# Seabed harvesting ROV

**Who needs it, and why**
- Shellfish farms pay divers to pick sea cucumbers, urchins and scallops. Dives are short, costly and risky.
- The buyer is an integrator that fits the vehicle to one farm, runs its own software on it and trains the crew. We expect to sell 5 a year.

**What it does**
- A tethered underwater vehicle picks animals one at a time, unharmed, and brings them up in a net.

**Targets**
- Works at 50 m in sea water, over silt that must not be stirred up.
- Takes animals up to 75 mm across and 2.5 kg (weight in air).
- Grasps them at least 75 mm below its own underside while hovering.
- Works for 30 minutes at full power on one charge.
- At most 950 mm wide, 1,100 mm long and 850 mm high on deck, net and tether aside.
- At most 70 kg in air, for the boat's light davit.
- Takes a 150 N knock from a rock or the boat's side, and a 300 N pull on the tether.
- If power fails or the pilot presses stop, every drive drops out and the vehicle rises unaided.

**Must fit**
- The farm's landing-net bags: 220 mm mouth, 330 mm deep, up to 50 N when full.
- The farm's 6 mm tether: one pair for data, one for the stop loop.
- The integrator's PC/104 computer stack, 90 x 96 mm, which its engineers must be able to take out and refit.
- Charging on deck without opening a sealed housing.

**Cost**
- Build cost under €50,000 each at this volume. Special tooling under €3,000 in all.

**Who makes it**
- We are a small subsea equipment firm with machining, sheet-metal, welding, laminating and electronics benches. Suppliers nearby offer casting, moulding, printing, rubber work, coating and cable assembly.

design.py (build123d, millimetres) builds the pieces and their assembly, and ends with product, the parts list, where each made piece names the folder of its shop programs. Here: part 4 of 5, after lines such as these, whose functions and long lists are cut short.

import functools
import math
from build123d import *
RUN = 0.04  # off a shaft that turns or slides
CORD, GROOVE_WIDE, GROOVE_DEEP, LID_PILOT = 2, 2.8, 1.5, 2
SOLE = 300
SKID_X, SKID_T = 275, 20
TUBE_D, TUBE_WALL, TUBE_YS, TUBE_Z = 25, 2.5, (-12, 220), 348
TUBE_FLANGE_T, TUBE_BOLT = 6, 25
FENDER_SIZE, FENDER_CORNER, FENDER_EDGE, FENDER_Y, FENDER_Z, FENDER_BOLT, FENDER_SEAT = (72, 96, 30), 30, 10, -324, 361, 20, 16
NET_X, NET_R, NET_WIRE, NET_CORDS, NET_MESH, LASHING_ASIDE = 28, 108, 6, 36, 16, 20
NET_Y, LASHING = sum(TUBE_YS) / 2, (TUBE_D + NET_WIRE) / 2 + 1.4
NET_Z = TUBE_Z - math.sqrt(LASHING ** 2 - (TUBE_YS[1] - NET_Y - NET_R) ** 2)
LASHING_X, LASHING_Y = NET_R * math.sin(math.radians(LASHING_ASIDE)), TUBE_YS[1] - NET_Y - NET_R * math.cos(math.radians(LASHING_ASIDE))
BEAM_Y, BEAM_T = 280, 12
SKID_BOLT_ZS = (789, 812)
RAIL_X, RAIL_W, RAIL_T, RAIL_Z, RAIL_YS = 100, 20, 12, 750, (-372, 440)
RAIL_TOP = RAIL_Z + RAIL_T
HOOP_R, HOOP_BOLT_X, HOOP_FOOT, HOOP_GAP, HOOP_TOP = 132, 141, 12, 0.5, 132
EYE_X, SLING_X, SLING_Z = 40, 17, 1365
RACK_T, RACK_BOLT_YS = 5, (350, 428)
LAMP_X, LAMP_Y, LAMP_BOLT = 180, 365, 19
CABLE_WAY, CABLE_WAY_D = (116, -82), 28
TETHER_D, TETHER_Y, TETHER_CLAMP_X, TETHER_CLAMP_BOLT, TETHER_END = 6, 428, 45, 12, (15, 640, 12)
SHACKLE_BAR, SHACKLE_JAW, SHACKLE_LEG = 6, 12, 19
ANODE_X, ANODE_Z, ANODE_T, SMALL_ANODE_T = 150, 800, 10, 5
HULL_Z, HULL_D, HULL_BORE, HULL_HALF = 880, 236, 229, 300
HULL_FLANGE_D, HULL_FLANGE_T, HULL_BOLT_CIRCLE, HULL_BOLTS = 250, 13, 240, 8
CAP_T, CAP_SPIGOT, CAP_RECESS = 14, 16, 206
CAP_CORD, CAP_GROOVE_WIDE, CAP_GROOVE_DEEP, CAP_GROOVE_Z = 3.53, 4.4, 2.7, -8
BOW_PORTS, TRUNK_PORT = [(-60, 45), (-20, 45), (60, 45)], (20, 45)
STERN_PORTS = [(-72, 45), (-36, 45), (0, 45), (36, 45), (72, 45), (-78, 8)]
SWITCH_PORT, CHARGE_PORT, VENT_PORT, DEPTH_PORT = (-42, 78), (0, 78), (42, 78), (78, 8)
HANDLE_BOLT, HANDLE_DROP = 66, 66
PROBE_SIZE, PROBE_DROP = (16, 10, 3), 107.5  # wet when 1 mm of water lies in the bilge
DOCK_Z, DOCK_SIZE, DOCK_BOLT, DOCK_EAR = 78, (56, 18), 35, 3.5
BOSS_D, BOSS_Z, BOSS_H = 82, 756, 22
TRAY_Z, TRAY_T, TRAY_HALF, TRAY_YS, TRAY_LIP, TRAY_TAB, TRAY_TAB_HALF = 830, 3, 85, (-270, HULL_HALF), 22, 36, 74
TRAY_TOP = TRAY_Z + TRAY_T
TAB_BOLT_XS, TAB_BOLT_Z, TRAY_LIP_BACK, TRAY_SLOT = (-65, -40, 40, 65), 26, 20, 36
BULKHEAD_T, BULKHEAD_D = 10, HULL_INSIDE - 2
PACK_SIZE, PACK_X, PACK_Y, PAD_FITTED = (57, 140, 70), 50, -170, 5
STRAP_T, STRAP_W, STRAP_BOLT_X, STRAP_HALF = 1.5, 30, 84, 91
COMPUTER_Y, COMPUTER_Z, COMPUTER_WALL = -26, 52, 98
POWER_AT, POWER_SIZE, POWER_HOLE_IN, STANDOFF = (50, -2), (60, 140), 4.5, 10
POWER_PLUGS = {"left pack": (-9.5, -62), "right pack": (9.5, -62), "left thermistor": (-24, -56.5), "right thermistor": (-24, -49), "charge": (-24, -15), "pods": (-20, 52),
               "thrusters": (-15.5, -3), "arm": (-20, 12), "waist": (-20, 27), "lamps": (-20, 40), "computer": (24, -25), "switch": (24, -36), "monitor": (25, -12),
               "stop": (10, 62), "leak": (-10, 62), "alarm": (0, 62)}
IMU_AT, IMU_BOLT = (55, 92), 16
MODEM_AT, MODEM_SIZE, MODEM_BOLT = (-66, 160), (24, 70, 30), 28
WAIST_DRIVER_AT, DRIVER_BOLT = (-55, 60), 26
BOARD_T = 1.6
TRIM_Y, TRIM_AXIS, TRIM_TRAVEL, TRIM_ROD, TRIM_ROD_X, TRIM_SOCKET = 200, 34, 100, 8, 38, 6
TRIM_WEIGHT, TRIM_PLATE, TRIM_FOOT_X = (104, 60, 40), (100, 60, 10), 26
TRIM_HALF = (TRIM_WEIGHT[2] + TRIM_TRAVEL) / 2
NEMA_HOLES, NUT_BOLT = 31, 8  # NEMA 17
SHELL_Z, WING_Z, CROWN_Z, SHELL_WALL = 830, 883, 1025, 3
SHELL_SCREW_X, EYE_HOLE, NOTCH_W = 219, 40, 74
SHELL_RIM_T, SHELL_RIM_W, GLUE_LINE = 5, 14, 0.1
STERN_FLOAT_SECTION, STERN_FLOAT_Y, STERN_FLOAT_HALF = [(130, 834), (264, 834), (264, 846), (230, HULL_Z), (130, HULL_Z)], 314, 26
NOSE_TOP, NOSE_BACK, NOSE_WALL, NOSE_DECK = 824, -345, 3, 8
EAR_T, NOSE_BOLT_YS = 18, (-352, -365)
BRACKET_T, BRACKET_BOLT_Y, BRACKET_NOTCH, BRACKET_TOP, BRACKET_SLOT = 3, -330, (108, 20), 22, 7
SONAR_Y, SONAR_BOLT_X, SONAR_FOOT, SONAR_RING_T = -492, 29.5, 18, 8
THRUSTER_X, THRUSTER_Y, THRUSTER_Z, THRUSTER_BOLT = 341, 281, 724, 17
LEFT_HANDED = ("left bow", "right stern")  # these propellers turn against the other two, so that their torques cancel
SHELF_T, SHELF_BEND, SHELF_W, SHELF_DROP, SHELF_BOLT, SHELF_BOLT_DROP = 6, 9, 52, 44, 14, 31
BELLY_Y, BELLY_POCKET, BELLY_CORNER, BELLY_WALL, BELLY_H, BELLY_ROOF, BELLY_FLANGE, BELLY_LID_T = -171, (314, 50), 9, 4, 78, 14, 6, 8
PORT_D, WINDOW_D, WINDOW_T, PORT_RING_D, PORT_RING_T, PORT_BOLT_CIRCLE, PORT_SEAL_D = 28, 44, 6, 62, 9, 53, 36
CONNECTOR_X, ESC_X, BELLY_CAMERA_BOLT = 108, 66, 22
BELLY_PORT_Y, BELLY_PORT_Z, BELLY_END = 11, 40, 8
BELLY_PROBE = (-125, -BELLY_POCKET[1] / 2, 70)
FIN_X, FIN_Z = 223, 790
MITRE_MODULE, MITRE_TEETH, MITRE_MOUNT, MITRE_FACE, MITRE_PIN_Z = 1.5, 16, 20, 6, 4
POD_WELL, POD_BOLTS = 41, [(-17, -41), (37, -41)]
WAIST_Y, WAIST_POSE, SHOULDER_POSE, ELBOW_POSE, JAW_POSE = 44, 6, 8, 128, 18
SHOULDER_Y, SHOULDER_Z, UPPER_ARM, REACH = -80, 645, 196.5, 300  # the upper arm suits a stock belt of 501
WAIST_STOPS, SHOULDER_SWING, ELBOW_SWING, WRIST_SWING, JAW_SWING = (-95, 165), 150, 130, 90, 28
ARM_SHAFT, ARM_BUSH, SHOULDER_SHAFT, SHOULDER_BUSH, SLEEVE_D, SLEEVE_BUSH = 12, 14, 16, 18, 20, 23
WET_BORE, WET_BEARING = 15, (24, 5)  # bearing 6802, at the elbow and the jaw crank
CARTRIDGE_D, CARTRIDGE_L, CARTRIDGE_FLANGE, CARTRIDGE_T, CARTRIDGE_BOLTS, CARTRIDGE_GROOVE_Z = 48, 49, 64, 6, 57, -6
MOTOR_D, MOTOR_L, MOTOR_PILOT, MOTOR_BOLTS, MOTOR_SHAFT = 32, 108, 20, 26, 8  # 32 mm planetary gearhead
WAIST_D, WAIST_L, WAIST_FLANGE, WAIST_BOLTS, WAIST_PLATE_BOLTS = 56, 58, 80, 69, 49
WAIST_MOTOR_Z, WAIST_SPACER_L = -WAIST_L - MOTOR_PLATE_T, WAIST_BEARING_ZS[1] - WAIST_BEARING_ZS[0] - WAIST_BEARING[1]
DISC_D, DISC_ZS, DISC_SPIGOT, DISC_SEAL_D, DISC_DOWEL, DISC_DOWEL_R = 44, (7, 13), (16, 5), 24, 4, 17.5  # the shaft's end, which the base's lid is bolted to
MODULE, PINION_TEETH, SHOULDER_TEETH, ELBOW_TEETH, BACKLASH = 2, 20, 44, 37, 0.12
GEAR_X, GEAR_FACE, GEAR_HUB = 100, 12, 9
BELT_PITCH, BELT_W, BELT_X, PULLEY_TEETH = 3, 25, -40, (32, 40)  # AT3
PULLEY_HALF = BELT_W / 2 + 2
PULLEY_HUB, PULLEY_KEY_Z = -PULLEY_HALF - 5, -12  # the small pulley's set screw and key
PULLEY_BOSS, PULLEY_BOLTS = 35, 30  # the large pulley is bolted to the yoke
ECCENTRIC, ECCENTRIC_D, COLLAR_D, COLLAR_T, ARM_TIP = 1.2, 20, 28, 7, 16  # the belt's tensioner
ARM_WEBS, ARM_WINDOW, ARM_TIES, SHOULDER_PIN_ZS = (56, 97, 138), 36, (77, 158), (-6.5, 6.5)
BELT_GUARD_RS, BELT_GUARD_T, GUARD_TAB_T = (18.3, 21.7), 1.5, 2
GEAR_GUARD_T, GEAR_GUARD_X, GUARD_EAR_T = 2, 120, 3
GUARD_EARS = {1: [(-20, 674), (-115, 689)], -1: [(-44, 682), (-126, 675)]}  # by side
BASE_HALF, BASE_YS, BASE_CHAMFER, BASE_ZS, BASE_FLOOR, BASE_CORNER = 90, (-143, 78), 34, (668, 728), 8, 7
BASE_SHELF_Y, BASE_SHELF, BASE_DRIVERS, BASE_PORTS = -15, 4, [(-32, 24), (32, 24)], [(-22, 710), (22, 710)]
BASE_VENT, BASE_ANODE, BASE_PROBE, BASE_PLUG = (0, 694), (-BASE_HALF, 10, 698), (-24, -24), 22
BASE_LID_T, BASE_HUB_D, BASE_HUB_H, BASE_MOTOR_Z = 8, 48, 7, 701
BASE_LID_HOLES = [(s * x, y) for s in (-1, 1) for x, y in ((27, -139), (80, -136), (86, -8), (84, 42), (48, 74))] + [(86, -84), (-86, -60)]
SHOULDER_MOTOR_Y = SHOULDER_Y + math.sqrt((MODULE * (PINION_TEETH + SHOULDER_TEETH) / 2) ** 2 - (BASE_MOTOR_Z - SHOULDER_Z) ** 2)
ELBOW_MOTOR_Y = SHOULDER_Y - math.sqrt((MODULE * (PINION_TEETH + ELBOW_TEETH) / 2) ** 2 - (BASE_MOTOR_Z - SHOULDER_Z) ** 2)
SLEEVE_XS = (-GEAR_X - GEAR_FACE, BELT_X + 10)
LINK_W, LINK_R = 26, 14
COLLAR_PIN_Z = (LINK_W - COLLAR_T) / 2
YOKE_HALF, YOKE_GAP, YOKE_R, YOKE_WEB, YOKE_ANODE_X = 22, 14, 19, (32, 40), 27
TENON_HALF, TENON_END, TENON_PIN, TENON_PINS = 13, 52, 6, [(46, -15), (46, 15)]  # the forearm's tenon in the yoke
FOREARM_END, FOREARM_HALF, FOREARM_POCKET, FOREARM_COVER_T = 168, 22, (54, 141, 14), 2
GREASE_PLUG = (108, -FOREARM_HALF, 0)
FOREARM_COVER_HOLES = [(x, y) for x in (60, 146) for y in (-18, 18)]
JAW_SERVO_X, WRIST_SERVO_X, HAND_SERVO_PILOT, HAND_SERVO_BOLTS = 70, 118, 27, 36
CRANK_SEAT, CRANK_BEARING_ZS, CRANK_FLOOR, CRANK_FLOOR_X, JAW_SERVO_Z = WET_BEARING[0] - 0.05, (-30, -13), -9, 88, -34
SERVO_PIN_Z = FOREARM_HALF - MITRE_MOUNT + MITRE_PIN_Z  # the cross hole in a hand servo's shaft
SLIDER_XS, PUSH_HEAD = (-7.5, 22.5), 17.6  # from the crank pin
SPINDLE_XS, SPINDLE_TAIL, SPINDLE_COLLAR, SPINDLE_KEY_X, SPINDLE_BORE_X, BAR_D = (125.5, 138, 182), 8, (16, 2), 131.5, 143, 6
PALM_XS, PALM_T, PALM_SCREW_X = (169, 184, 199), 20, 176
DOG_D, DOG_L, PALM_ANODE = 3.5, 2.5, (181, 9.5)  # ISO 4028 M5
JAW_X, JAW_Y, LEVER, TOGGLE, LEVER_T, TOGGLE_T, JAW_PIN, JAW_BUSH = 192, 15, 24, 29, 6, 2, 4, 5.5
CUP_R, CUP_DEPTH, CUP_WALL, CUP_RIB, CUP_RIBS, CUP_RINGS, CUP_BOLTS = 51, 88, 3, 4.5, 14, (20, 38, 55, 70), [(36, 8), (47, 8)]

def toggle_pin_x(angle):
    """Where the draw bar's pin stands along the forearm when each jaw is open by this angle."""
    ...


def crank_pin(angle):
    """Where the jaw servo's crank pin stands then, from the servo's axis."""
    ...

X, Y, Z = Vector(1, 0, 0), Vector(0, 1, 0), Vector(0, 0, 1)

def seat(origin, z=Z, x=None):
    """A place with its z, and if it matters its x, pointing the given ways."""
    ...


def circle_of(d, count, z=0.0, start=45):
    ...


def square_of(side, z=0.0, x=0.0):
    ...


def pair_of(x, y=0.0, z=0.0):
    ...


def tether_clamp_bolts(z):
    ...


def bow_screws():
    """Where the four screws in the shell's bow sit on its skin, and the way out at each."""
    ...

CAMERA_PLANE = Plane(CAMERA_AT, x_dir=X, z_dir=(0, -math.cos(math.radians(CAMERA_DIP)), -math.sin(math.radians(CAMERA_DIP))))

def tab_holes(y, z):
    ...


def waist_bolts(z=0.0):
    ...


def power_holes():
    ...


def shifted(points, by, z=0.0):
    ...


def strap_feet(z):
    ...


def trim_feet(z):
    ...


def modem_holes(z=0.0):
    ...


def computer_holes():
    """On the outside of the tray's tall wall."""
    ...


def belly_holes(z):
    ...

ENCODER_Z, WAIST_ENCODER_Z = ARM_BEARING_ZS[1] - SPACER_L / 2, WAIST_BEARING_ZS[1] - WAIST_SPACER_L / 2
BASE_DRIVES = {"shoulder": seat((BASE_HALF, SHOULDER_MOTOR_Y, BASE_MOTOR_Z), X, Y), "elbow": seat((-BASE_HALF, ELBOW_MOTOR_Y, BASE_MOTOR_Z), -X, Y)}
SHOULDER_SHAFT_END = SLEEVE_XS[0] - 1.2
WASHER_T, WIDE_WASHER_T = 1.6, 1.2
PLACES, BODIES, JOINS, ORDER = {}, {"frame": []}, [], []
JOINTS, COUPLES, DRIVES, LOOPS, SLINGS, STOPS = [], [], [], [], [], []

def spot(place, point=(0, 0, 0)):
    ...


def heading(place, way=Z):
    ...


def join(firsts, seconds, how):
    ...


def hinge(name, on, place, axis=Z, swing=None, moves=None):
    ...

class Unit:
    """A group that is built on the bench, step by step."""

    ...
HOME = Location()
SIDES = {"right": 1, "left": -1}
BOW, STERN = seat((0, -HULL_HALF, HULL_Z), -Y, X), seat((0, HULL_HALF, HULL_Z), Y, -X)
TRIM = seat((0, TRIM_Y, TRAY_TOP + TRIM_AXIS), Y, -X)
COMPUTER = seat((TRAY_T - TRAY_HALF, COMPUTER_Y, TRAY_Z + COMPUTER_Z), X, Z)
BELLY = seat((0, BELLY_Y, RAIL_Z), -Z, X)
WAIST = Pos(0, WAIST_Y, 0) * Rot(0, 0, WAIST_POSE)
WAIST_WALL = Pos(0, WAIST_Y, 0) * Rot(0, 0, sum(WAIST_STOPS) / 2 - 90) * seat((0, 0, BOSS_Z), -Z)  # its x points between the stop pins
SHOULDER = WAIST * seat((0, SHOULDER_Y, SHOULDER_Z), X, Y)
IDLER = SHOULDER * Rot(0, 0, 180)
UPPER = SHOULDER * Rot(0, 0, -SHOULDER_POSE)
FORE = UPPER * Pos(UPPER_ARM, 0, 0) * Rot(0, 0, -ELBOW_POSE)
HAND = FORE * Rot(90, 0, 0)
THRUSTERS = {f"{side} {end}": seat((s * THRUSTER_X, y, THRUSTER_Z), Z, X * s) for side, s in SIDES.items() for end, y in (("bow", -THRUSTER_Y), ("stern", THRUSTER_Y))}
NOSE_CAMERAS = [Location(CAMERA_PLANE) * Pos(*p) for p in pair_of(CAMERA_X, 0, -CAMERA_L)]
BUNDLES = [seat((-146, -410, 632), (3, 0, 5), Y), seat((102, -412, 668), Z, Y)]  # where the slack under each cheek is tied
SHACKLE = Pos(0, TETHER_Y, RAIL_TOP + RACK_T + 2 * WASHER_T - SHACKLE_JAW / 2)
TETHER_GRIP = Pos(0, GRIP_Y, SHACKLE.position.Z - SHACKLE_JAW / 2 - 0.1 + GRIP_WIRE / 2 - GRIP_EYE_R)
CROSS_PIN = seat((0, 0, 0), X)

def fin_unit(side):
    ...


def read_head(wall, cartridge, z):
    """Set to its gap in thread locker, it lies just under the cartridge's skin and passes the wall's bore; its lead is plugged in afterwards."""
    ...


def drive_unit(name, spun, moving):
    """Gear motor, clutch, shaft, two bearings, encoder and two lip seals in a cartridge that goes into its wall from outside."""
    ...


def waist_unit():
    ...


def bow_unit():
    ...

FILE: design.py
def hull_unit():
    tray, deck = Unit("tray"), Pos(0, 0, TRAY_TOP)
    sheet = tray.fit("Tray", Pos(0, 0, TRAY_Z))
    driver_holes = shifted([(0, -DRIVER_BOLT), (0, DRIVER_BOLT)], WAIST_DRIVER_AT)
    join(tray.screw("Stand-off", HOME, shifted(power_holes(), POWER_AT, TRAY_Z)), sheet, "press")
    join(tray.screw("Clinch nut M3", Pos(0, 0, TRAY_Z), driver_holes, -Z) + tray.screw("Clinch nut M4", HOME, strap_feet(TRAY_Z), -Z), sheet, "press")
    tray.fit("Stern cap", STERN)
    tray.screw("Screw M4x10", HOME, tab_holes(HULL_HALF - TRAY_T, TRAY_Z + TAB_BOLT_Z), -Y)
    tray.fit("Tray bulkhead", seat((0, TRAY_YS[0], HULL_Z), -Y, X))
    tray.screw("Screw M4x12", HOME, tab_holes(TRAY_YS[0] + TRAY_T, TRAY_Z + TAB_BOLT_Z), Y)
    plug = seat((0, TRAY_YS[0] - BULKHEAD_T, HULL_Z + DOCK_Z), -Y, X)
    tray.fit("Dock plug", plug)
    tray.screw("Screw M3x12", plug, pair_of(DOCK_BOLT, 0, DOCK_EAR))
    slide, near, far = Unit("trim slide"), TRIM * Pos(0, 0, -TRIM_HALF), TRIM * Pos(0, 0, TRIM_HALF) * Rot(0, 180, 0)
    plates = slide.fit("Trim plate", near)
    motor, screw = slide.fit("Trim motor", near * Pos(0, 0, -TRIM_PLATE[2]), way=-Z, travel=180, mate=("Trim screw", "trim screw"))
    slide.screw("Screw M3x10", near, square_of(NEMA_HOLES, -4))
    slide.screw("Trim rod", TRIM, pair_of(TRIM_ROD_X))
    weight = slide.fit("Trim weight", TRIM, "trim weight", travel=130)
    nut = slide.fit("Trim nut", TRIM * Pos(0, 0, TRIM_WEIGHT[2] / 2), "trim weight", travel=80)
    slide.screw("Screw M3x10", TRIM, pair_of(NUT_BOLT, 0, TRIM_WEIGHT[2] / 2 + 3.5), body="trim weight")
    plates += slide.fit("Trim plate", far, way=-Z)
    JOINTS.append({"name": "trim", "type": "slide", "on": "frame", "moves": "trim weight", "at": spot(TRIM), "axis": heading(TRIM), "range": [-TRIM_TRAVEL / 2, TRIM_TRAVEL / 2]})
    hinge("trim screw", "frame", near)
    COUPLES.append({"follows": "trim screw", "drive": "trim", "ratio": -180, "between": screw + nut, "unit": True})
    DRIVES.append({"joint": "trim", "by": motor + screw, "rated": 150, "peak": 300, "speed": 10})
    STOPS.extend({"joint": "trim", "at": s * TRIM_TRAVEL / 2, "between": [*weight, plate]} for s, plate in zip((-1, 1), plates))
    tray.mount(slide, Z, 160)
    tray.screw("Screw M4x10", HOME, trim_feet(TRAY_Z), -Z)
    berths = [deck * Pos(*p) for p in pair_of(PACK_X, PACK_Y)]
    packs = tray.fit("Main pack", berths)
    join(packs, sheet, "glue")  # hook-and-loop tape, which lets go; the straps hold the packs down
    join(tray.fit("Pack pad", [at * seat((0, 0, PACK_SIZE[2]), Z, Y) for at in berths]), packs, "glue")
    tray.fit("Pack strap", [at * Rot(0, 0, 90) for at in berths], travel=90)
    tray.screw("Screw M4x8", deck, strap_feet(STRAP_T))
    tray.fit("Computer", COMPUTER)
    tray.screw("Screw M3x8", Pos(0, 0, TRAY_Z), computer_holes(), -X)
    tray.fit("Inertial unit", deck * Pos(*IMU_AT))
    tray.fit("Tether modem", deck * Pos(*MODEM_AT))
    tray.screw("Screw M3x8", HOME, shifted(pair_of(IMU_BOLT), IMU_AT, TRAY_Z) + shifted(modem_holes(), MODEM_AT, TRAY_Z), -Z)
    tray.fit("Power board", Pos(*POWER_AT, TRAY_Z + STANDOFF))
    tray.screw("Screw M3x8", HOME, shifted(power_holes(), POWER_AT, TRAY_Z + STANDOFF + BOARD_T))
    tray.fit("Servo driver", deck * Pos(*WAIST_DRIVER_AT))
    tray.screw("Screw M3x10", deck * Pos(0, 0, 4), driver_holes)
    join(tray.screw("Leak probe", STERN, [(0, -PROBE_DROP, -CAP_SPIGOT)], -Z), ["Stern cap-1"], "glue")
    for piece, ports in (("Penetrator", STERN_PORTS[:1] + STERN_PORTS[4:]), ("Connector", STERN_PORTS[1:4]), ("Main switch", [SWITCH_PORT]), ("Vent plug", [VENT_PORT]),
                         ("Depth sensor", [DEPTH_PORT]), ("Charge port", [CHARGE_PORT])):
        tray.screw(piece, STERN, shifted(ports, (0, 0), CAP_T))
    tray.anode("Anode", STERN * Pos(0, 0, CAP_T))
    tray.screw("Handle", STERN, [(0, -HANDLE_DROP, CAP_T)])
    tray.screw("Button screw M5x12", STERN, pair_of(HANDLE_BOLT, -HANDLE_DROP, CAP_T + 4))
    tray.fit("Cap O-ring", STERN * Pos(0, 0, CAP_GROOVE_Z), way=-Z, travel=600)
    unit = Unit("hull")
    tube = unit.fit("Hull tube", seat((0, 0, HULL_Z), Y, -X))
    join(unit.fit("Waist boss", WAIST_WALL), tube, "weld")  # TIG fillet, all round, over an expanding mandrel
    unit.mount(waist_unit(), -Z, 190)
    unit.screw("Screw M4x16", WAIST_WALL, waist_bolts(CARTRIDGE_T))
    for group, cap, travel in ((bow_unit(), BOW, 60), (tray, STERN, 620)):
        unit.mount(group, heading(cap), travel)
        unit.screw("Screw M4x20", cap, circle_of(HULL_BOLT_CIRCLE, HULL_BOLTS, CAP_T, 22.5))
    return unit

def belly_unit():
    unit, lid = Unit("belly box"), BELLY * Pos(0, 0, BELLY_H)
    outside, roof = lid * Pos(0, 0, BELLY_LID_T), BELLY * Pos(0, 0, BELLY_ROOF)
    case = unit.fit("Belly box", BELLY)
    unit.fit("Belly camera", roof, travel=90)
    unit.fit("Thruster controller", [roof * Pos(*p) * Rot(0, 0, 90) for p in pair_of(ESC_X)], travel=90)
    unit.screw("Screw M3x10", roof, [p for x in (BELLY_CAMERA_BOLT, ESC_X - DRIVER_BOLT, ESC_X + DRIVER_BOLT) for p in pair_of(x, 0, 4)], travel=90)
    for s in (-1, 1):
        unit.screw("Connector", BELLY, [(s * (BELLY_POCKET[0] / 2 + BELLY_END), y, BELLY_PORT_Z) for y in (-BELLY_PORT_Y, BELLY_PORT_Y)], X * s)
    join(unit.fit("Leak probe", BELLY * seat(BELLY_PROBE, Y), way=-Y), case, "glue")
    unit.fit("Belly O-ring", lid * Pos(0, 0, GROOVE_DEEP / 2))
    unit.fit("Belly lid", lid)
    unit.screw("Screw M3x14", lid, belly_holes(BELLY_LID_T))
    unit.fit("Window O-ring", outside * Pos(0, 0, -GROOVE_DEEP / 2))
    unit.fit("Window", outside)
    unit.fit("Port ring", outside)
    unit.screw("Screw M3x14", outside, circle_of(PORT_BOLT_CIRCLE, 4, PORT_RING_T))
    unit.fit("Vent plug", outside * Pos(-CONNECTOR_X, 0, 0))
    unit.fit("Trunk connector", outside * Pos(CONNECTOR_X, 0, 0))
    unit.steps[-1]["put"] += unit.place("Locking sleeve", [outside * Pos(CONNECTOR_X, 0, 56)])
    return unit


def forearm_unit():
    unit = Unit("forearm", "forearm")
    case = unit.fit("Forearm", FORE)
    yoke = unit.fit("Elbow yoke", FORE, way=-X)
    unit.screw("Shoulder screw 6x35", FORE, shifted(TENON_PINS, (0, 0), YOKE_HALF), travel=60)
    for s in (-1, 1):
        join(unit.fit("Bush 15", FORE * seat((0, 0, s * YOKE_GAP), Z * -s), path=[heading(FORE, Z * -s * 12), heading(FORE, X * -40)]), yoke, "press")
    unit.anode("Button anode", FORE * Pos(YOKE_ANODE_X, 0, YOKE_HALF))
    join(unit.fit("Bush 12", FORE * seat((FOREARM_POCKET[1], 0, 0), -X), path=[heading(FORE, X * -14), heading(FORE, Z * 40)]) + unit.fit("Bush 12", FORE * seat((FOREARM_END, 0, 0), X)), case, "press")
    spindle, along, back = Unit("wrist spindle", "hand"), FORE * seat((0, 0, 0), X, -Y), FORE * seat((WRIST_SERVO_X + MITRE_MOUNT, 0, 0), -X, -Y)
    spindle.fit("Wrist spindle", along)
    spindle.key("Wrist key", along, SPINDLE_TAIL, SPINDLE_KEY_X)
    unit.mount(spindle, path=[heading(FORE, X * -44), heading(FORE, Z * 40)])
    gear = unit.fit("Wrist gear", back, "hand", path=[heading(FORE, X * -15), heading(FORE, Z * 40)])
    unit.screw("Set screw M4x5", back, [(0, (SPINDLE_TAIL - RUN) / 2 + 5, MITRE_PIN_Z)], Y, "hand")  # only keeps the gear against the collar
    crank, throw = Unit("crank", "jaw crank"), crank_pin(JAW_POSE)
    axes = {"wrist servo": FORE * seat((WRIST_SERVO_X, 0, 0), Z, Y), "jaw crank": FORE * seat((JAW_SERVO_X, 0, 0), Z, throw)}
    journal = crank.fit("Jaw crank", axes["jaw crank"])

    def bearing(z):
        outer, inner = crank.fit("Wet bearing", axes["jaw crank"] * Pos(0, 0, z), "forearm", -Z, mate=("Wet bearing race", "jaw crank"))
        join(inner + outer, journal + case, "press")

    bearing(CRANK_BEARING_ZS[1])
    crank.fit("Crank spacer", axes["jaw crank"] * Pos(0, 0, CRANK_BEARING_ZS[0] + WET_BEARING[1]), "forearm", -Z)
    bearing(CRANK_BEARING_ZS[0])
    unit.mount(crank, heading(FORE))
    motors = {}
    for name, x, z in (("wrist servo", WRIST_SERVO_X, -FOREARM_HALF), ("jaw crank", JAW_SERVO_X, JAW_SERVO_Z)):
        servo, across = Unit(f"{name} drive", "forearm"), axes[name] * Pos(0, 0, z + SERVO_PIN_Z) * CROSS_PIN
        motors[name] = servo.place("Hand servo", [FORE * Pos(x, 0, z)]) + servo.place("Hand servo output", [axes[name] * Pos(0, 0, z)], name)
        servo.steps.append({"put": motors[name]})
        if name == "wrist servo":
            pinion = servo.fit("Mitre gear", axes[name] * Pos(0, 0, -MITRE_MOUNT), name)
            servo.pin("Coiled pin", across, name, pinion, motors[name][1:])
        else:
            join(servo.fit("Coiled pin", across, name), motors[name][1:], "press")
        unit.mount(servo, heading(FORE, -Z), 50)
        unit.screw("Screw M3x12", FORE, square_of(HAND_SERVO_BOLTS, z - 4, x), -Z, travel=70)
        hinge(name, "forearm", axes[name])
    unit.fit("Palm", HAND, "hand", way=X)
    for s in (-1, 1):
        unit.screw("Dog screw M5x8", HAND, [(PALM_SCREW_X, s * (ARM_SHAFT - RUN) / 2, 0)], Y * s, "hand")
    unit.anode("Button anode", HAND * Pos(*PALM_ANODE, PALM_T / 2), "hand")
    pin_x = toggle_pin_x(JAW_POSE)
    unit.fit("Jaw spring", HAND * seat((SPINDLE_XS[2], 0, 0), X), "hand")
    unit.fit("Draw bar", HAND * seat((pin_x, 0, 0), X, Z), "draw bar", travel=80)
    slider, top = FORE * Pos(JAW_SERVO_X + throw.X, 0, 0), LEVER_T / 2 + TOGGLE_T + 0.1
    unit.screw("Screw M3x70", slider, [(PUSH_HEAD, 0, 0)], -X, "draw bar", 175)
    unit.fit("Jaw slider", slider, "jaw slider", travel=30)
    JOINTS.append({"name": "jaw slider", "type": "slide", "on": "forearm", "moves": "jaw slider", "at": spot(slider), "axis": heading(FORE, X)})
    LOOPS.append({"between": ["jaw slider", "draw bar"], "type": "ball", "at": spot(slider, (PUSH_HEAD - 1.5, 0, 0)), "axis": heading(FORE, X)})  # a screw head that turns in a T-slot
    LOOPS.append({"between": ["jaw slider", "jaw crank"], "type": "slot", "at": spot(slider, (0, throw.Y, 0)), "axis": heading(FORE), "along": heading(FORE, Y)})
    hinge("wrist", "forearm", HAND * Pos(FOREARM_END, 0, 0), X, (-WRIST_SWING, WRIST_SWING), "hand")
    JOINTS.append({"name": "draw bar", "type": "slide", "on": "hand", "moves": "draw bar", "at": spot(HAND, (SPINDLE_XS[2], 0, 0)), "axis": heading(HAND, X)})

    def pin(length, place, point, body):
        unit.screw(f"Shoulder screw 4x{length}", place, [point], Z, body)
        unit.screw("Nut M3", place, [(*point[:2], point[2] - length - 0.2)], -Z, body, 20)

    for side, half in (("right", HAND), ("left", HAND * Rot(180, 0, 0))):
        jaw, link, lever = f"{side} jaw", f"{side} link", half * Pos(JAW_X, JAW_Y, 0) * Rot(0, 0, JAW_POSE)
        knuckle = Vector(JAW_X, JAW_Y) + Vector(LEVER, 0).rotate(Axis.Z, JAW_POSE)
        bushed = Unit(f"{side} lever", jaw)
        eye = bushed.fit("Jaw lever", lever)
        join(bushed.fit("Bush 4", lever * Pos(0, 0, -LEVER_T / 2)), eye, "press")
        unit.mount(bushed, heading(lever, Y))
        pin(PALM_T, lever, (0, 0, PALM_T / 2 + 0.1), "hand")
        unit.fit("Toggle link", half * seat((pin_x, 0, LEVER_T / 2 + 0.05), Z, knuckle - X * pin_x), link)
        pin(8, lever, (LEVER, 0, top), jaw)
        unit.fit("Cage cup", lever * seat((REACH - JAW_X, -JAW_Y, 0), Y, X), jaw, way=X, travel=40)
        unit.screw("Screw M3x14", lever, shifted(CUP_BOLTS, (0, 0), -LEVER_T / 2 - 8), -Z, jaw)
        hinge("jaws" if side == "right" else jaw, "hand", lever, swing=side == "right" and (-JAW_POSE, JAW_SWING - JAW_POSE), moves=jaw)
        hinge(link, jaw, lever * Pos(LEVER, 0, 0))
        LOOPS.append({"between": [link, "draw bar"], "at": spot(HAND, (pin_x, 0, 0)), "axis": heading(half)})
    pin(10, HAND, (pin_x, 0, top), "draw bar")
    unit.fit("Forearm cover", FORE * Pos(0, 0, FOREARM_HALF - FOREARM_COVER_T))
    unit.screw("Button screw M3x10", FORE, shifted(FOREARM_COVER_HOLES, (0, 0), FOREARM_HALF))
    for piece, y in (("Wide washer", 0), ("Button screw M5x12", -WIDE_WASHER_T)):
        unit.screw(piece, FORE * Pos(0, y, 0), [GREASE_PLUG], -Y)
    COUPLES.append({"follows": "wrist servo", "drive": "wrist", "ratio": 1, "between": pinion + gear})
    DRIVES.append({"joint": "wrist", "by": motors["wrist servo"], "rated": 1.8, "peak": 3, "speed": 90})
    # When shut, 2 N m on the crank gives 357 N on the bar, 570 N on the crank's upper bearing and 5.2 N m at the jaws, before friction; 2.5 kg in the lower cup asks 2.7 N m.
    # The servo's current limit spares the catch. The spring only takes out the play.
    DRIVES.append({"joint": "jaws", "by": motors["jaw crank"], "rated": 4, "peak": 6, "speed": 25})
    return unit


def pinion_turn(motor_y, wheel_teeth, wheel_turn):
    """The angle, from aft toward up, at which a pinion's keyway lets it mesh with its wheel."""
    line = math.degrees(math.atan2(BASE_MOTOR_Z - SHOULDER_Z, motor_y - SHOULDER_Y))
    return line + 180 + 180 / PINION_TEETH - (wheel_turn - line) * wheel_teeth / PINION_TEETH


def limb_unit():
    """Upper arm, forearm and the belt with both its pulleys."""
    limb, idler, hub = Unit("limb", "upper arm"), Unit("idler", "idler"), Unit("elbow pulley", "forearm")

    def guard(piece, s):
        limb.fit(piece, UPPER, way=Y * s, travel=40)
        limb.screw("Button screw M3x8", UPPER, [(x, s * (LINK_R + GUARD_TAB_T), 0) for x in ARM_WEBS[::2]], Y * s)

    sleeve = idler.fit("Idler sleeve", IDLER)
    join([idler.screw("Bush 12", IDLER, [(0, 0, z)], way)[0] for z, way in zip(SLEEVE_XS, (-Z, Z))], sleeve, "press")
    idler.key("Low key", IDLER, SLEEVE_D, BELT_X + PULLEY_KEY_Z)
    small = idler.fit("Small pulley", IDLER * Pos(0, 0, BELT_X))
    idler.screw("Set screw M4x5", IDLER, [(0, (SLEEVE_D - RUN) / 2 + 5, BELT_X + PULLEY_HUB)], Y)
    large = hub.fit("Large pulley", FORE * Pos(0, 0, BELT_X))
    for s in (-1, 1):
        join(hub.fit("Wet bearing", FORE * seat((0, 0, BELT_X + s * (PULLEY_HALF - WET_BEARING[1])), Z * s), mate=("Wet bearing race", "upper arm"))[0], large, "press")
    link = limb.fit("Upper arm", UPPER)
    limb.anode("Strip anode", UPPER * seat((ARM_WEBS[1], -LINK_R, 0), -Y))
    eccentric = limb.fit("Elbow eccentric", UPPER * Pos(UPPER_ARM, ECCENTRIC, 0))
    guard("Lower belt guard", -1)  # later it comes off with the elbow straight
    limb.mount(forearm_unit(), heading(UPPER, -Y), 80)
    for group in (hub, idler):
        limb.mount(group, heading(UPPER, Y))
    belt = limb.fit("Belt", UPPER * Pos(0, 0, BELT_X), in_place="wound")  # endless: it is laid in together with both pulleys, with the eccentric slack
    shaft = limb.fit("Elbow shaft", UPPER * Pos(UPPER_ARM, 0, 0), travel=90)
    limb.pin("Spring pin", UPPER * seat((UPPER_ARM, ECCENTRIC, COLLAR_PIN_Z), Y), None, eccentric, shaft)
    limb.screw("Screw M3x40", FORE, circle_of(PULLEY_BOLTS, 6, BELT_X - PULLEY_HALF, 0), -Z, "forearm")
    limb.screw("Set screw M5x5", UPPER, [(UPPER_ARM + (ECCENTRIC_D - RUN) / 2 + 5, ECCENTRIC, -COLLAR_T / 2)], X)  # tightened once the arm hangs and the belt is taut
    join(limb.fit("Cable tie", [UPPER * Pos(x, 0, 0) for x in ARM_TIES], in_place="tied"), link, "tie")
    guard("Upper belt guard", 1)
    COUPLES.append({"follows": "idler", "drive": "elbow", "between": small + large, "belt": belt[0]})
    return limb


def arm_steps():
    """The base is hung on the waist shaft first. Later the whole arm comes off by the same bolt, with the shoulder swung down."""
    unit, base, top, shelf = Unit("arm", "arm base"), Unit("arm base", "arm base"), BASE_ZS[1], BASE_ZS[0] + BASE_FLOOR + BASE_SHELF
    hinge("shoulder", "arm base", SHOULDER, -Z, (-SHOULDER_POSE, SHOULDER_SWING - SHOULDER_POSE), "upper arm")
    hinge("elbow", "upper arm", FORE, -Z, (-ELBOW_SWING - ELBOW_POSE, ELBOW_SWING - ELBOW_POSE), "forearm")  # with the upper arm raised, the controller stops it short of the hull
    hinge("idler", "arm base", SHOULDER * Pos(0, 0, BELT_X), -Z)

    def keyed(group, piece, place, body, bore, key, way):
        group.key(key, place, bore, (GEAR_FACE + GEAR_HUB) / 2, body)
        gear = group.fit(piece, place, body, way)
        group.screw("Set screw M4x5", place, [(0, (bore - RUN) / 2 + 5, GEAR_FACE + GEAR_HUB / 2)], Y, body)
        return gear

    case = base.fit("Arm base", WAIST)
    join(base.screw("Bush 16", SHOULDER, [(0, 0, BASE_HALF)]) + base.screw("Bush 20", SHOULDER, [(0, 0, -BASE_HALF)], -Z), case, "press")
    join(base.screw("Leak probe", WAIST, [(*BASE_PROBE, BASE_ZS[0] + BASE_FLOOR)], travel=70), case, "glue")
    motors, pinions = {}, {}
    for name, turn in (("shoulder", pinion_turn(SHOULDER_MOTOR_Y, SHOULDER_TEETH, -SHOULDER_POSE) % 18), ("elbow", 180 - pinion_turn(ELBOW_MOTOR_Y, ELBOW_TEETH, 180) % 18)):
        wall, body = WAIST * BASE_DRIVES[name], f"{name} pinion"
        drive, motors[name] = drive_unit(name, wall * Rot(0, 0, turn), body)
        base.mount(drive, heading(wall), 180)
        base.screw("Screw M3x12", wall, circle_of(CARTRIDGE_BOLTS, 4, CARTRIDGE_T))
        pinions[name] = keyed(base, "Pinion", wall * Pos(0, 0, GEAR_X - BASE_HALF) * Rot(0, 0, turn), body, ARM_SHAFT, "Key", Z)
        hinge(body, "arm base", wall)
    base.screw("Servo driver", WAIST, shifted(BASE_DRIVERS, (0, 0), shelf), travel=70)
    base.screw("Screw M3x10", WAIST, [(x, y + s * DRIVER_BOLT, shelf + 4) for x, y in BASE_DRIVERS for s in (-1, 1)], travel=70)
    for piece, ports in (("Connector", BASE_PORTS), ("Vent plug", [BASE_VENT])):
        base.screw(piece, WAIST, [(x, BASE_YS[1], z) for x, z in ports], Y)
    base.anode("Anode", WAIST * seat(BASE_ANODE, -X))
    base.fit("Base O-ring", WAIST * Pos(0, 0, top + GROOVE_DEEP / 2))
    base.fit("Base lid", WAIST * Pos(0, 0, top))
    base.screw("Screw M3x16", WAIST, shifted(BASE_LID_HOLES, (0, 0), top + BASE_LID_T))
    base.fit("Hub O-ring", WAIST * Pos(0, 0, BOSS_Z - DISC_ZS[1] - GROOVE_DEEP / 2))
    unit.mount(base, -Z, 120)
    unit.screw("Screw M10x25", WAIST, [(0, 0, top)], -Z, travel=100)  # 35 N m gives 18 kN, and the joint stays shut to 140 N m
    unit.screw("Screw plug", WAIST, [(0, 0, BASE_ZS[0])], -Z)
    unit.mount(limb_unit(), path=[heading(SHOULDER, Z * 36), [0, 0, -90]])
    shaft = unit.fit("Shoulder shaft", UPPER, "upper arm", travel=240)
    unit.pin("Spring pin", [UPPER * seat((0, 0, z), -Y) for z in SHOULDER_PIN_ZS], "upper arm", ["Upper arm-1"], shaft)
    wheels = {"shoulder": keyed(unit, "Shoulder wheel", UPPER * seat((0, 0, GEAR_X + GEAR_FACE), -Z), "upper arm", SHOULDER_SHAFT, "Shoulder key", -Z),
              "elbow": keyed(unit, "Elbow wheel", IDLER * Pos(0, 0, SLEEVE_XS[0]), "idler", SLEEVE_D, "Low key", -Z)}
    unit.screw("Wide washer", UPPER, [(0, 0, SHOULDER_SHAFT_END)], -Z, "upper arm")
    unit.screw("Button screw M5x12", UPPER, [(0, 0, SHOULDER_SHAFT_END - 1.2)], -Z, "upper arm")
    for s, cover in ((1, "Shoulder guard"), (-1, "Elbow guard")):
        unit.fit(cover, WAIST, way=X * s, travel=40)
        unit.screw("Screw M3x8", WAIST, [(s * (BASE_HALF + GUARD_EAR_T), *p) for p in GUARD_EARS[s]], X * s)
    COUPLES.append({"follows": "shoulder pinion", "drive": "shoulder", "ratio": SHOULDER_TEETH / PINION_TEETH, "between": pinions["shoulder"] + wheels["shoulder"]})
    COUPLES.append({"follows": "elbow pinion", "drive": "idler", "ratio": -ELBOW_TEETH / PINION_TEETH, "between": pinions["elbow"] + wheels["elbow"]})
    DRIVES.append({"joint": "shoulder", "by": motors["shoulder"], "rated": 17, "peak": 25, "speed": 45})
    DRIVES.append({"joint": "elbow", "by": motors["elbow"], "rated": 12, "peak": 15, "speed": 60, "with": "shoulder"})  # the gearing gives 17; its clutch holds it to what the belt bears
    return unit.steps


def nose_unit():
    unit = Unit("nose")
    halves = unit.fit("Nose right", HOME) + unit.fit("Nose left", HOME, way=-X)
    join(halves[:1], halves[1:], "glue")
    for s, half in zip((1, -1), halves):
        join(unit.screw("Insert M4", HOME, [(s * SONAR_BOLT_X, SONAR_Y, NOSE_TOP), *((s * RAIL_X, y, RAIL_Z) for y in NOSE_BOLT_YS)], travel=90), [half], "press")  # knurled, and pressed in hot
    deck = Pos(0, SONAR_Y, NOSE_TOP)
    unit.fit("Sonar", deck)
    unit.fit("Sonar ring", deck * Pos(0, 0, SONAR_FOOT), travel=90)
    unit.screw("Screw M4x30", deck, pair_of(SONAR_BOLT_X, 0, SONAR_FOOT + SONAR_RING_T))
    return unit


def vehicle():
    rov = Unit("vehicle")
    beams = [seat((0, s * BEAM_Y, HULL_Z), Y * s, X * -s) for s in (-1, 1)]
    rov.fit("Beam", beams)
    rov.fit("Grommet", [beam * Pos(*p) for beam in beams for p in pair_of(*CABLE_WAY)], travel=20)
    rov.fit("Rail", [Pos(*p) for p in pair_of(RAIL_X, 0, RAIL_Z)], way=-Z)
    rov.screw("Screw M6x25", HOME, [p for y in (-BEAM_Y, BEAM_Y) for p in pair_of(RAIL_X, y, RAIL_Z)], -Z)
    rov.mount(belly_unit(), -Z, 60)
    rov.screw("Screw M5x20", HOME, [p for y in (-15, 15) for p in pair_of(RAIL_X, BELLY_Y + y, RAIL_TOP)])
    for side, s in SIDES.items():
        rov.mount(fin_unit(side), X * s, 200)
    for beam in beams:
        rov.screw("Screw M5x20", beam, [p for y, z in POD_BOLTS for p in pair_of(FIN_X + z, FIN_Z + y - HULL_Z, BEAM_T / 2)])
    for point in pair_of(ANODE_X, ANODE_Z - HULL_Z, BEAM_T / 2):
        rov.anode("Anode", beams[1] * Pos(*point))
    rov.mount(hull_unit(), Z, 260)
    rov.fit("Hoop", beams, way=Y, travel=150)
    for beam in beams:
        rov.screw("Screw M6x25", beam, pair_of(HOOP_BOLT_X, HOOP_FOOT), Y)
    join(["Hoop-1", "Hoop-2"], ["Hull tube-1"], "clamp")  # 3 N m on each screw
    rov.steps += arm_steps()
    for s in SIDES.values():
        rov.fit("Side frame", seat((s * (SKID_X + SKID_T / 2) - SKID_T / 2, 0, SOLE), X, Y), way=-Y, travel=300)
        for piece, x in (("Washer M6", 0), ("Screw M6x35", WASHER_T)):
            rov.screw(piece, HOME, [(s * (SKID_X + SKID_T + x), y, z) for y in (-BEAM_Y, BEAM_Y) for z in SKID_BOLT_ZS], X * s)
    for k, y in enumerate(TUBE_YS):
        strut = Unit(f"cross tube {k + 1}")
        tube = strut.fit("Cross tube", seat((0, y, TUBE_Z), X))
        join(strut.fit("Tube flange", [seat((s * SKID_X, y, TUBE_Z), X * -s, Y) for s in (-1, 1)], way=-Z), tube, "weld")  # TIG fillets
        rov.mount(strut, -Z, 90)
    for s in SIDES.values():
        outer = s * (SKID_X + SKID_T)
        for piece, x, out in (("Washer M6", outer, s), ("Screw M6x35", outer + s * WASHER_T, s), ("Nut M6", s * (SKID_X - TUBE_FLANGE_T), -s)):
            rov.screw(piece, HOME, [(x, y + e * TUBE_BOLT, TUBE_Z) for y in TUBE_YS for e in (-1, 1)], X * out)
        fender = seat((outer, FENDER_Y, FENDER_Z), X * s, Y * s)
        rov.fit("Fender", fender)
        for piece, z in (("Washer M6", 0), ("Screw M6x35", WASHER_T)):
            rov.screw(piece, fender, [(0, e * FENDER_BOLT, FENDER_SEAT + z) for e in (-1, 1)])
    for name, at in THRUSTERS.items():
        unit = Unit(f"{name} thruster")
        unit.fit("Thruster shelf", at)
        fixed, moving = unit.fit("Thruster", at, mate=("Left-hand propeller" if name in LEFT_HANDED else "Propeller", f"{name} propeller"))
        unit.screw("Screw M4x12", at, circle_of(2 * THRUSTER_BOLT, 4, -SHELF_T), -Z)
        rov.mount(unit, heading(at, X), 60)
        for piece, x, out in (("Screw M5x35", SKID_X + SKID_T + SHELF_T, X), ("Wide washer", SKID_X, -X), ("Nut M5", SKID_X - WIDE_WASHER_T, -X)):
            rov.screw(piece, at, [(x - THRUSTER_X, e * SHELF_BOLT, -SHELF_BOLT_DROP) for e in (-1, 1)], out)
        hinge(f"{name} propeller", "frame", at * Pos(0, 0, 90))
        DRIVES.append({"joint": f"{name} propeller", "by": fixed + moving, "rated": 0.15, "peak": 0.18, "speed": 21600})
    rack = Pos(0, 0, RAIL_TOP + RACK_T)
    rov.fit("Stern rack", Pos(0, 0, RAIL_TOP), way=Y, travel=120)
    rov.screw("Screw M5x16", rack, [p for y in RACK_BOLT_YS for p in pair_of(RAIL_X, y)])
    rov.fit("Lamp", [Pos(*p) for p in pair_of(LAMP_X, LAMP_Y, RAIL_TOP)], way=-Z)
    rov.screw("Button screw M5x12", rack, [p for s in (-1, 1) for p in pair_of(LAMP_X + s * LAMP_BOLT, LAMP_Y)])
    rov.fit("Tether clamp", rack * Pos(TETHER_CLAMP_X, TETHER_Y, 0))  # holds only the slack between the grip and the hull's connector
    for piece, z, out in (("Screw M5x25", 11, Z), ("Nut M5", -RACK_T, -Z)):
        rov.screw(piece, rack, tether_clamp_bolts(z), out)
    anchor = Unit("tether anchor")
    bow = anchor.fit("Shackle", SHACKLE)
    join(anchor.fit("Tether grip", TETHER_GRIP, path=[[0, 0, 4], [0, -30, 0]]), bow, "linked")
    rov.mount(anchor, Y, 40)
    for k in (0, 1):  # washers keep the rack in the middle of the pin
        rov.fit("Washer M6", [SHACKLE * Pos(0, 0, z + k * WASHER_T) for z in (-SHACKLE_JAW / 2, SHACKLE_JAW / 2 - 2 * WASHER_T)], way=-X, travel=20)
    rov.fit("Shackle pin", SHACKLE, travel=30)
    eyes = Unit("stereo pair")
    eyes.fit("Camera bracket", HOME)
    eyes.fit("Nose camera", NOSE_CAMERAS)
    eyes.fit("Camera nut", [at * seat((0, 0, -BRACKET_T), -Z) for at in NOSE_CAMERAS])
    rov.mount(eyes, -Y, 120)
    rov.screw("Button screw M5x12", HOME, pair_of(RAIL_X, BRACKET_BOLT_Y, RAIL_TOP + BRACKET_T))
    rov.mount(nose_unit(), CAMERA_PLANE.z_dir, 160)
    rov.screw("Screw M4x20", HOME, [p for y in NOSE_BOLT_YS for p in pair_of(RAIL_X, y, RAIL_TOP)])
    cover = Unit("shell")
    shell = cover.fit("Shell", HOME)
    join(cover.fit("Shell rim", Pos(0, 0, SHELL_Z - GLUE_LINE - SHELL_RIM_T), way=-Z), shell, "glue")  # solvent cement
    for piece, y in (("Float", 0), ("Stern float", STERN_FLOAT_Y)):
        join(cover.fit(piece, [seat((0, y, 0), Y * -s, X * s) for s in (-1, 1)], way=-Y), shell, "glue")  # polyurethane adhesive
    for piece, z, s in (("Sealing washer", 0, 1), ("Button screw M4x12", 1, 1), ("Sealing washer", -SHELL_WALL, -1), ("Nut M4", -SHELL_WALL - 1, -1)):
        cover.fit(piece, [seat(at + out * z, out * s) for at, out in bow_screws()], travel=20)
    rov.mount(cover, Z, 220)
    for piece, z in (("Rubber washer", WING_Z), ("Wide washer", WING_Z + 1), ("Button screw M5x16", WING_Z + 2.2)):
        rov.screw(piece, HOME, [p for y in (-BEAM_Y, BEAM_Y) for p in pair_of(SHELL_SCREW_X, y, z)])
    rov.screw("Eye bolt", HOME, [p for y in (-BEAM_Y, BEAM_Y) for p in pair_of(EYE_X, y, HULL_Z + HOOP_TOP)])
    rov.fit("Tether plug", seat(TETHER_END, -Y), way=-Z)
    rov.fit("Bundle tie", BUNDLES, in_place="tied")
    bag, mouth_at = Unit("net"), Pos(NET_X, NET_Y, NET_Z)
    hoop = bag.fit("Net hoop", mouth_at * Rot(0, 0, 90))  # its butted ends lie between two lashings
    bag.fit("Net", mouth_at, in_place="threaded")
    rov.mount(bag, -Z, 60)
    ties = rov.fit("Lashing", [seat((NET_X + e * LASHING_X, y, TUBE_Z), X, (0, -s * LASHING_Y, NET_Z - TUBE_Z)) for e in (-1, 1) for s, y in zip((-1, 1), TUBE_YS)], in_place="tied")
    join(ties * 2, ["Cross tube-1", "Cross tube-2"] * 2 + hoop * 4, "tie")
    ORDER.extend(rov.steps)


CABLES = []


def cable(d, *points, finish="black rubber"):
    """Points are (body, place, way); a way that is left out follows the neighbours."""
    places, through = [Vector(p[1]) for p in points], []
    for k, p in enumerate(points):
        way = Vector(p[2]) if len(p) > 2 else sum(((places[b] - places[a]).normalized() for a, b in ((k - 1, k), (k, k + 1)) if a >= 0 and b < len(points)), Vector())
        through.append([p[0], [round(v, 2) for v in places[k]], [round(v, 4) for v in way.normalized()]])
    CABLES.append({"d": d, "finish": finish, "through": through})


def on(place, *points, body="frame"):
    """Points of a cable in a place's own coordinates; three more numbers give its way there."""
    return [(body, spot(place, p[:3]), *([heading(place, p[3:])] if len(p) > 3 else [])) for p in points]


def out_of(place, inside=24, outside=32, body="frame"):
    """Through a connector or a penetrator, from inside."""
    return on(place, (0, 0, -inside, 0, 0, 1), (0, 0, outside, 0, 0, 1), body=body)


def into(place, inside=24, outside=32, body="frame"):
    return on(place, (0, 0, outside, 0, 0, -1), (0, 0, -inside, 0, 0, -1), body=body)


def terminal(name, way=1, aside=0.0):
    return on(Pos(*POWER_AT, TRAY_Z + STANDOFF + BOARD_T) * Pos(aside, 0, 0), *[(*POWER_PLUGS[name], z, 0, 0, way) for z in (0, 30)][::way])


def socket(card, y, way=1):
    """On the upper edge of one of the computer's three cards."""
    return on(COMPUTER, (45, COMPUTER_Y - y, 8.8 + 16.84 * card, way, 0, 0))


def dock(x):
    """On the back of the tray's plug, and on over the packs."""
    return on(HOME, (x, TRAY_YS[0], HULL_Z + DOCK_Z, 0, 1, 0), (x, PACK_Y - 30, HULL_Z + DOCK_Z, 0, 1, 0))


def hull_wiring():
    """Leads that cross the tray's slot stay above the waist motor, so that they pass it when the tray is drawn."""
    stern = lambda x, y: on(STERN, (x, y, CAP_T - 8, 0, 0, -1), (x, y, -40, 0, 0, -1))
    for e, finish in ((1, "red plastic"), (-1, "black rubber")):
        for side, over in (("right", []), ("left", [(3 * e - 27, 3 * e - 80, 925), (0, 3 * e - 76, 944), (3 * e + 28, 3 * e - 70, 928)])):
            cable(4, *on(HOME, (SIDES[side] * PACK_X + 21 + 3 * e, PACK_Y + PACK_SIZE[1] / 2, 888, 0, 1, 0), *over), *terminal(f"{side} pack", -1, e * 3.6), finish=finish)
        cable(2, *stern(SWITCH_PORT[0] - e * 2, SWITCH_PORT[1]), *on(HOME, (e * 2 + 60, 110, 940), (e * 2 + 70, 10, 905)), *terminal("switch", -1, e * 1.2), finish="red plastic")
    for side, over in (("right", [(44, -72, 898)]), ("left", [(-32, -74, 925), (0, -68, 946), (22, -62, 925)])):
        cable(2, *on(HOME, (SIDES[side] * PACK_X + 10, PACK_Y + PACK_SIZE[1] / 2, 894, 0, 1, 0), *over), *terminal(f"{side} thermistor", -1), finish="white plastic")
    cable(2, *terminal("monitor"), *on(HOME, (44, -20, 945), (-15, -24, 958)), *socket(2, -24, -1))
    cable(4, *stern(*CHARGE_PORT), *on(HOME, (36, 20, 945)), *terminal("charge", -1), finish="red plastic")
    cable(3, *stern(*DEPTH_PORT), *on(HOME, (-60, 130, 930), (-40, 45, 958)), *socket(2, 18, -1))
    cable(2, *on(STERN, (0, -PROBE_DROP, -CAP_SPIGOT - PROBE_SIZE[2], 0, 1, -2)), *on(HOME, (70, 240, 815), (92, 180, 832), (92, 130, 870), (60, 80, 892)), *terminal("leak", -1))
    cable(2, *terminal("alarm"), *on(HOME, (40, 40, 935), (-15, -4, 958)), *socket(2, -12, -1))
    cable(3, *terminal("computer"), *on(HOME, (40, -32, 945), (-52, -28, 958)), *socket(0, -28, -1), finish="red plastic")
    cable(3, *on(HOME, (*IMU_AT, TRAY_TOP + 22, 0, 0, 1), (45, 70, 925), (-15, 20, 955)), *socket(2, 10, -1))
    cable(4, *on(HOME, (MODEM_AT[0], MODEM_AT[1] - 24, TRAY_TOP + MODEM_SIZE[2], 0, 0, 1), (-70, 100, 925), (-60, 10, 962)), *socket(1, -20, -1), finish="blue plastic")
    x, top = WAIST_DRIVER_AT[0], TRAY_TOP + 18
    cable(4, *terminal("waist"), *on(HOME, (26, 62, 895), (0, 76, 895), (-40, 70, 888), (x, 58, top, 0, 0, -1)), finish="red plastic")
    cable(3, *socket(0, 18), *on(HOME, (-70, 32, 940), (-66, 44, 915), (x - 10, 46, top, 0, 0, -1)))
    cable(3, *on(HOME, (-42, 76, top, 0, 0, 1), (-36, 86, 892), (-22, 96, 904), (-10, 100, TRAY_TOP + TRIM_AXIS + 21, 0, 0, -1)))
    cable(3, *stern(*STERN_PORTS[5]), *on(HOME, (70, 110, 925), (-5, 14, 962)), *socket(2, 2, -1))
    for s, port in zip((1, -1), STERN_PORTS[0:5:4]):
        cable(2, *stern(*port), *on(HOME, (s * 40 + 15, 120, 918)), *terminal("pods", -1, s * 2.5), finish="red plastic")
        cable(3, *on(STERN, (*CHARGE_PORT, CAP_T - 8, 0, 0, -1), (port[0] / 2, 64, -30), (*port, CAP_T - 8, 0, 0, 1)), finish="red plastic")
    for k, plug in enumerate(((1, -68), (2, -68), (2, -56), (2, -44))):
        cable(4, *dock(6 * k - 24), *on(HOME, (8 * k - 46, plug[1] - 30, 956)), *socket(*plug, -1))
    cable(4, *dock(2), *on(HOME, (-12, -20, 972), (-28, 36, 940), (x + 12, 46, top, 0, 0, -1)))
    cable(2, *dock(7), *on(HOME, (-6, -20, 972), (-24, 42, 940), (x + 12, 54, top, 0, 0, -1)))
    cable(2, *dock(12), *on(HOME, (36, 10, 935)), *terminal("leak", -1))
    cable(6, *dock(22), *on(HOME, (38, -60, 950)), *terminal("thrusters", -1), finish="red plastic")

def dock_wiring():
    """What stays in the hull when the tray is drawn ends at the bow cap's socket."""
    under = lambda x: (x, DOCK_Z - DOCK_SIZE[1] / 2, -11, 0, 1, 0)
    for x, y in (*BOW_PORTS, TRUNK_PORT):
        cable(4, *on(BOW, (x, y, CAP_T - 8, 0, 0, -1), under(0.4 * x)))
    cable(2, *on(BOW, (0, PROBE_SIZE[1] / 2 - PROBE_DROP, -CAP_SPIGOT - 1.5, 0, 1, 0), (4, -40, -4, 0, 1, 0), under(4)))
    level = BOSS_Z - WAIST_MOTOR_Z + MOTOR_L - 10
    cable(4, *on(HOME, (0, WAIST_Y - 15, level, 0, -1, 0), (0, -40, 880), (0, -130, 790), (0, -225, 880)), *on(BOW, (0, 40, -28), under(0)))  # its sag lets the cap come off
    cable(2, *on(read_head(WAIST_WALL, WAIST_D, WAIST_ENCODER_Z), (0, 0, 0, 0, 0, 1)), *on(HOME, (-7, -44, 860), (-7, -130, 790), (-7, -225, 880)), *on(BOW, (-5, 40, -28), under(-4)))


def bow_wiring():
    """The spare length of the camera and sonar cables hangs out of the nose's cheeks."""
    left, sonar, right, trunk = (BOW * Pos(*p, CAP_T) for p in (*BOW_PORTS, TRUNK_PORT))
    tied = lambda k, x, y, *loop: [*on(BUNDLES[k], (-x, y, 0, 0, 0, -1)), *on(HOME, *loop), *on(BUNDLES[k], (x, y, 0, 0, 0, 1))]
    loops = [tied(0, 3.2, -3.2, (-178, -415, 580), (-168, -408, 542), (-146, -402, 572)), tied(1, 4.5, 0, (100, -424, 606), (66, -416, 594), (64, -404, 628), (100, -398, 604), (120, -402, 630))]
    for s, camera, loop, port in zip((-1, 1), NOSE_CAMERAS, loops, (left, right)):
        cable(6, *on(camera, (0, 0, -16, 0, 0, -1)), *on(HOME, (s * 72, -344, 816), (s * 98, -368, 796), (s * 101, -402, 742), (s * 105, -424, 696)), *loop,
              *on(HOME, (s * 108, -386, 698), (s * 112, -338, 720), (s * 128, -326, 770), (s * 126, -336, 850), (s * 96, -372, 908)), *into(port, 8))
    cable(6, *on(HOME, (0, SONAR_Y + 34, NOSE_TOP + 9, 0, 1, 0), (-50, -420, 825), (-104, -392, 785), (-112, -400, 735), (-115, -416, 688)), *tied(0, 3.2, 3.2, (-192, -404, 580), (-174, -397, 530), (-138, -394, 566)),
          *on(HOME, (-112, -398, 680), (-98, -340, 716), (-120, -316, 765), (-112, -330, 840), (-56, -378, 898)), *into(sonar, 8))
    end = RAIL_Z - BELLY_H - BELLY_LID_T - 100
    cable(9, *out_of(trunk, 8), *on(HOME, (-14, -390, 888), (-90, -352, 835), (-116, -296, 798, 0, 1, 0), (-116, -272, 798, 0, 1, 0), (-126, -236, 762), (-95, -216, 726), (0, -214, 722), (110, -216, 732),
                                   (180, -220, 738), (225, -220, 705), (205, -205, 640), (186, -185, 520), (165, -175, 440), (122, -171, 470), (CONNECTOR_X, BELLY_Y, end, 0, 0, 1)))


def belly_wiring():
    top, plug = BELLY_ROOF + 18, BELLY_H + BELLY_LID_T - 12
    cable(3, *on(BELLY, (CONNECTOR_X, 0, plug, 0, 0, -1), (92, 0, 56), (ESC_X + 10, 0, top, 0, 0, -1)), finish="red plastic")
    cable(3, *on(BELLY, (CONNECTOR_X - 5, 3, plug, 0, 0, -1), (80, 14, 62), (0, 20, 58), (-45, 12, 54), (-ESC_X, 0, top, 0, 0, -1)), finish="red plastic")
    cable(3, *on(BELLY, (CONNECTOR_X - 5, -3, plug, 0, 0, -1), (75, -3, 61), (15, 0, 46, -1, 0, 0)))
    cable(2, *on(BELLY, (CONNECTOR_X - 5, -6, plug, 0, 0, -1), (92, -14, 62), (66, -21, 68, -1, 0, 0), (BELLY_PROBE[0] + PROBE_SIZE[0] / 2, BELLY_PROBE[1] + 1.5, BELLY_PROBE[2], -1, 0, 0)))
    for name, at in THRUSTERS.items():
        s, bow = SIDES[name.split()[0]], "bow" in name
        y = BELLY_PORT_Y if bow else -BELLY_PORT_Y
        way = [(s * 330, -255, 660), (s * 285, -205, 650), (s * 235, -184, 690)] if bow else [(s * 330, 255, 660), (s * 285, 200, 652), (s * 266, 120, 686, 0, -1, 0), (s * 266, -100, 692, 0, -1, 0)]
        cable(5, *on(at, (0, 0, -14, 0, 0, -1)), *on(HOME, *way), *into(BELLY * seat((s * (BELLY_POCKET[0] / 2 + BELLY_END), y, BELLY_PORT_Z), X * s), 12),
              *on(BELLY, (s * (ESC_X + DRIVER_BOLT - 4.5), y, top - 6, -s, 0, 0)))
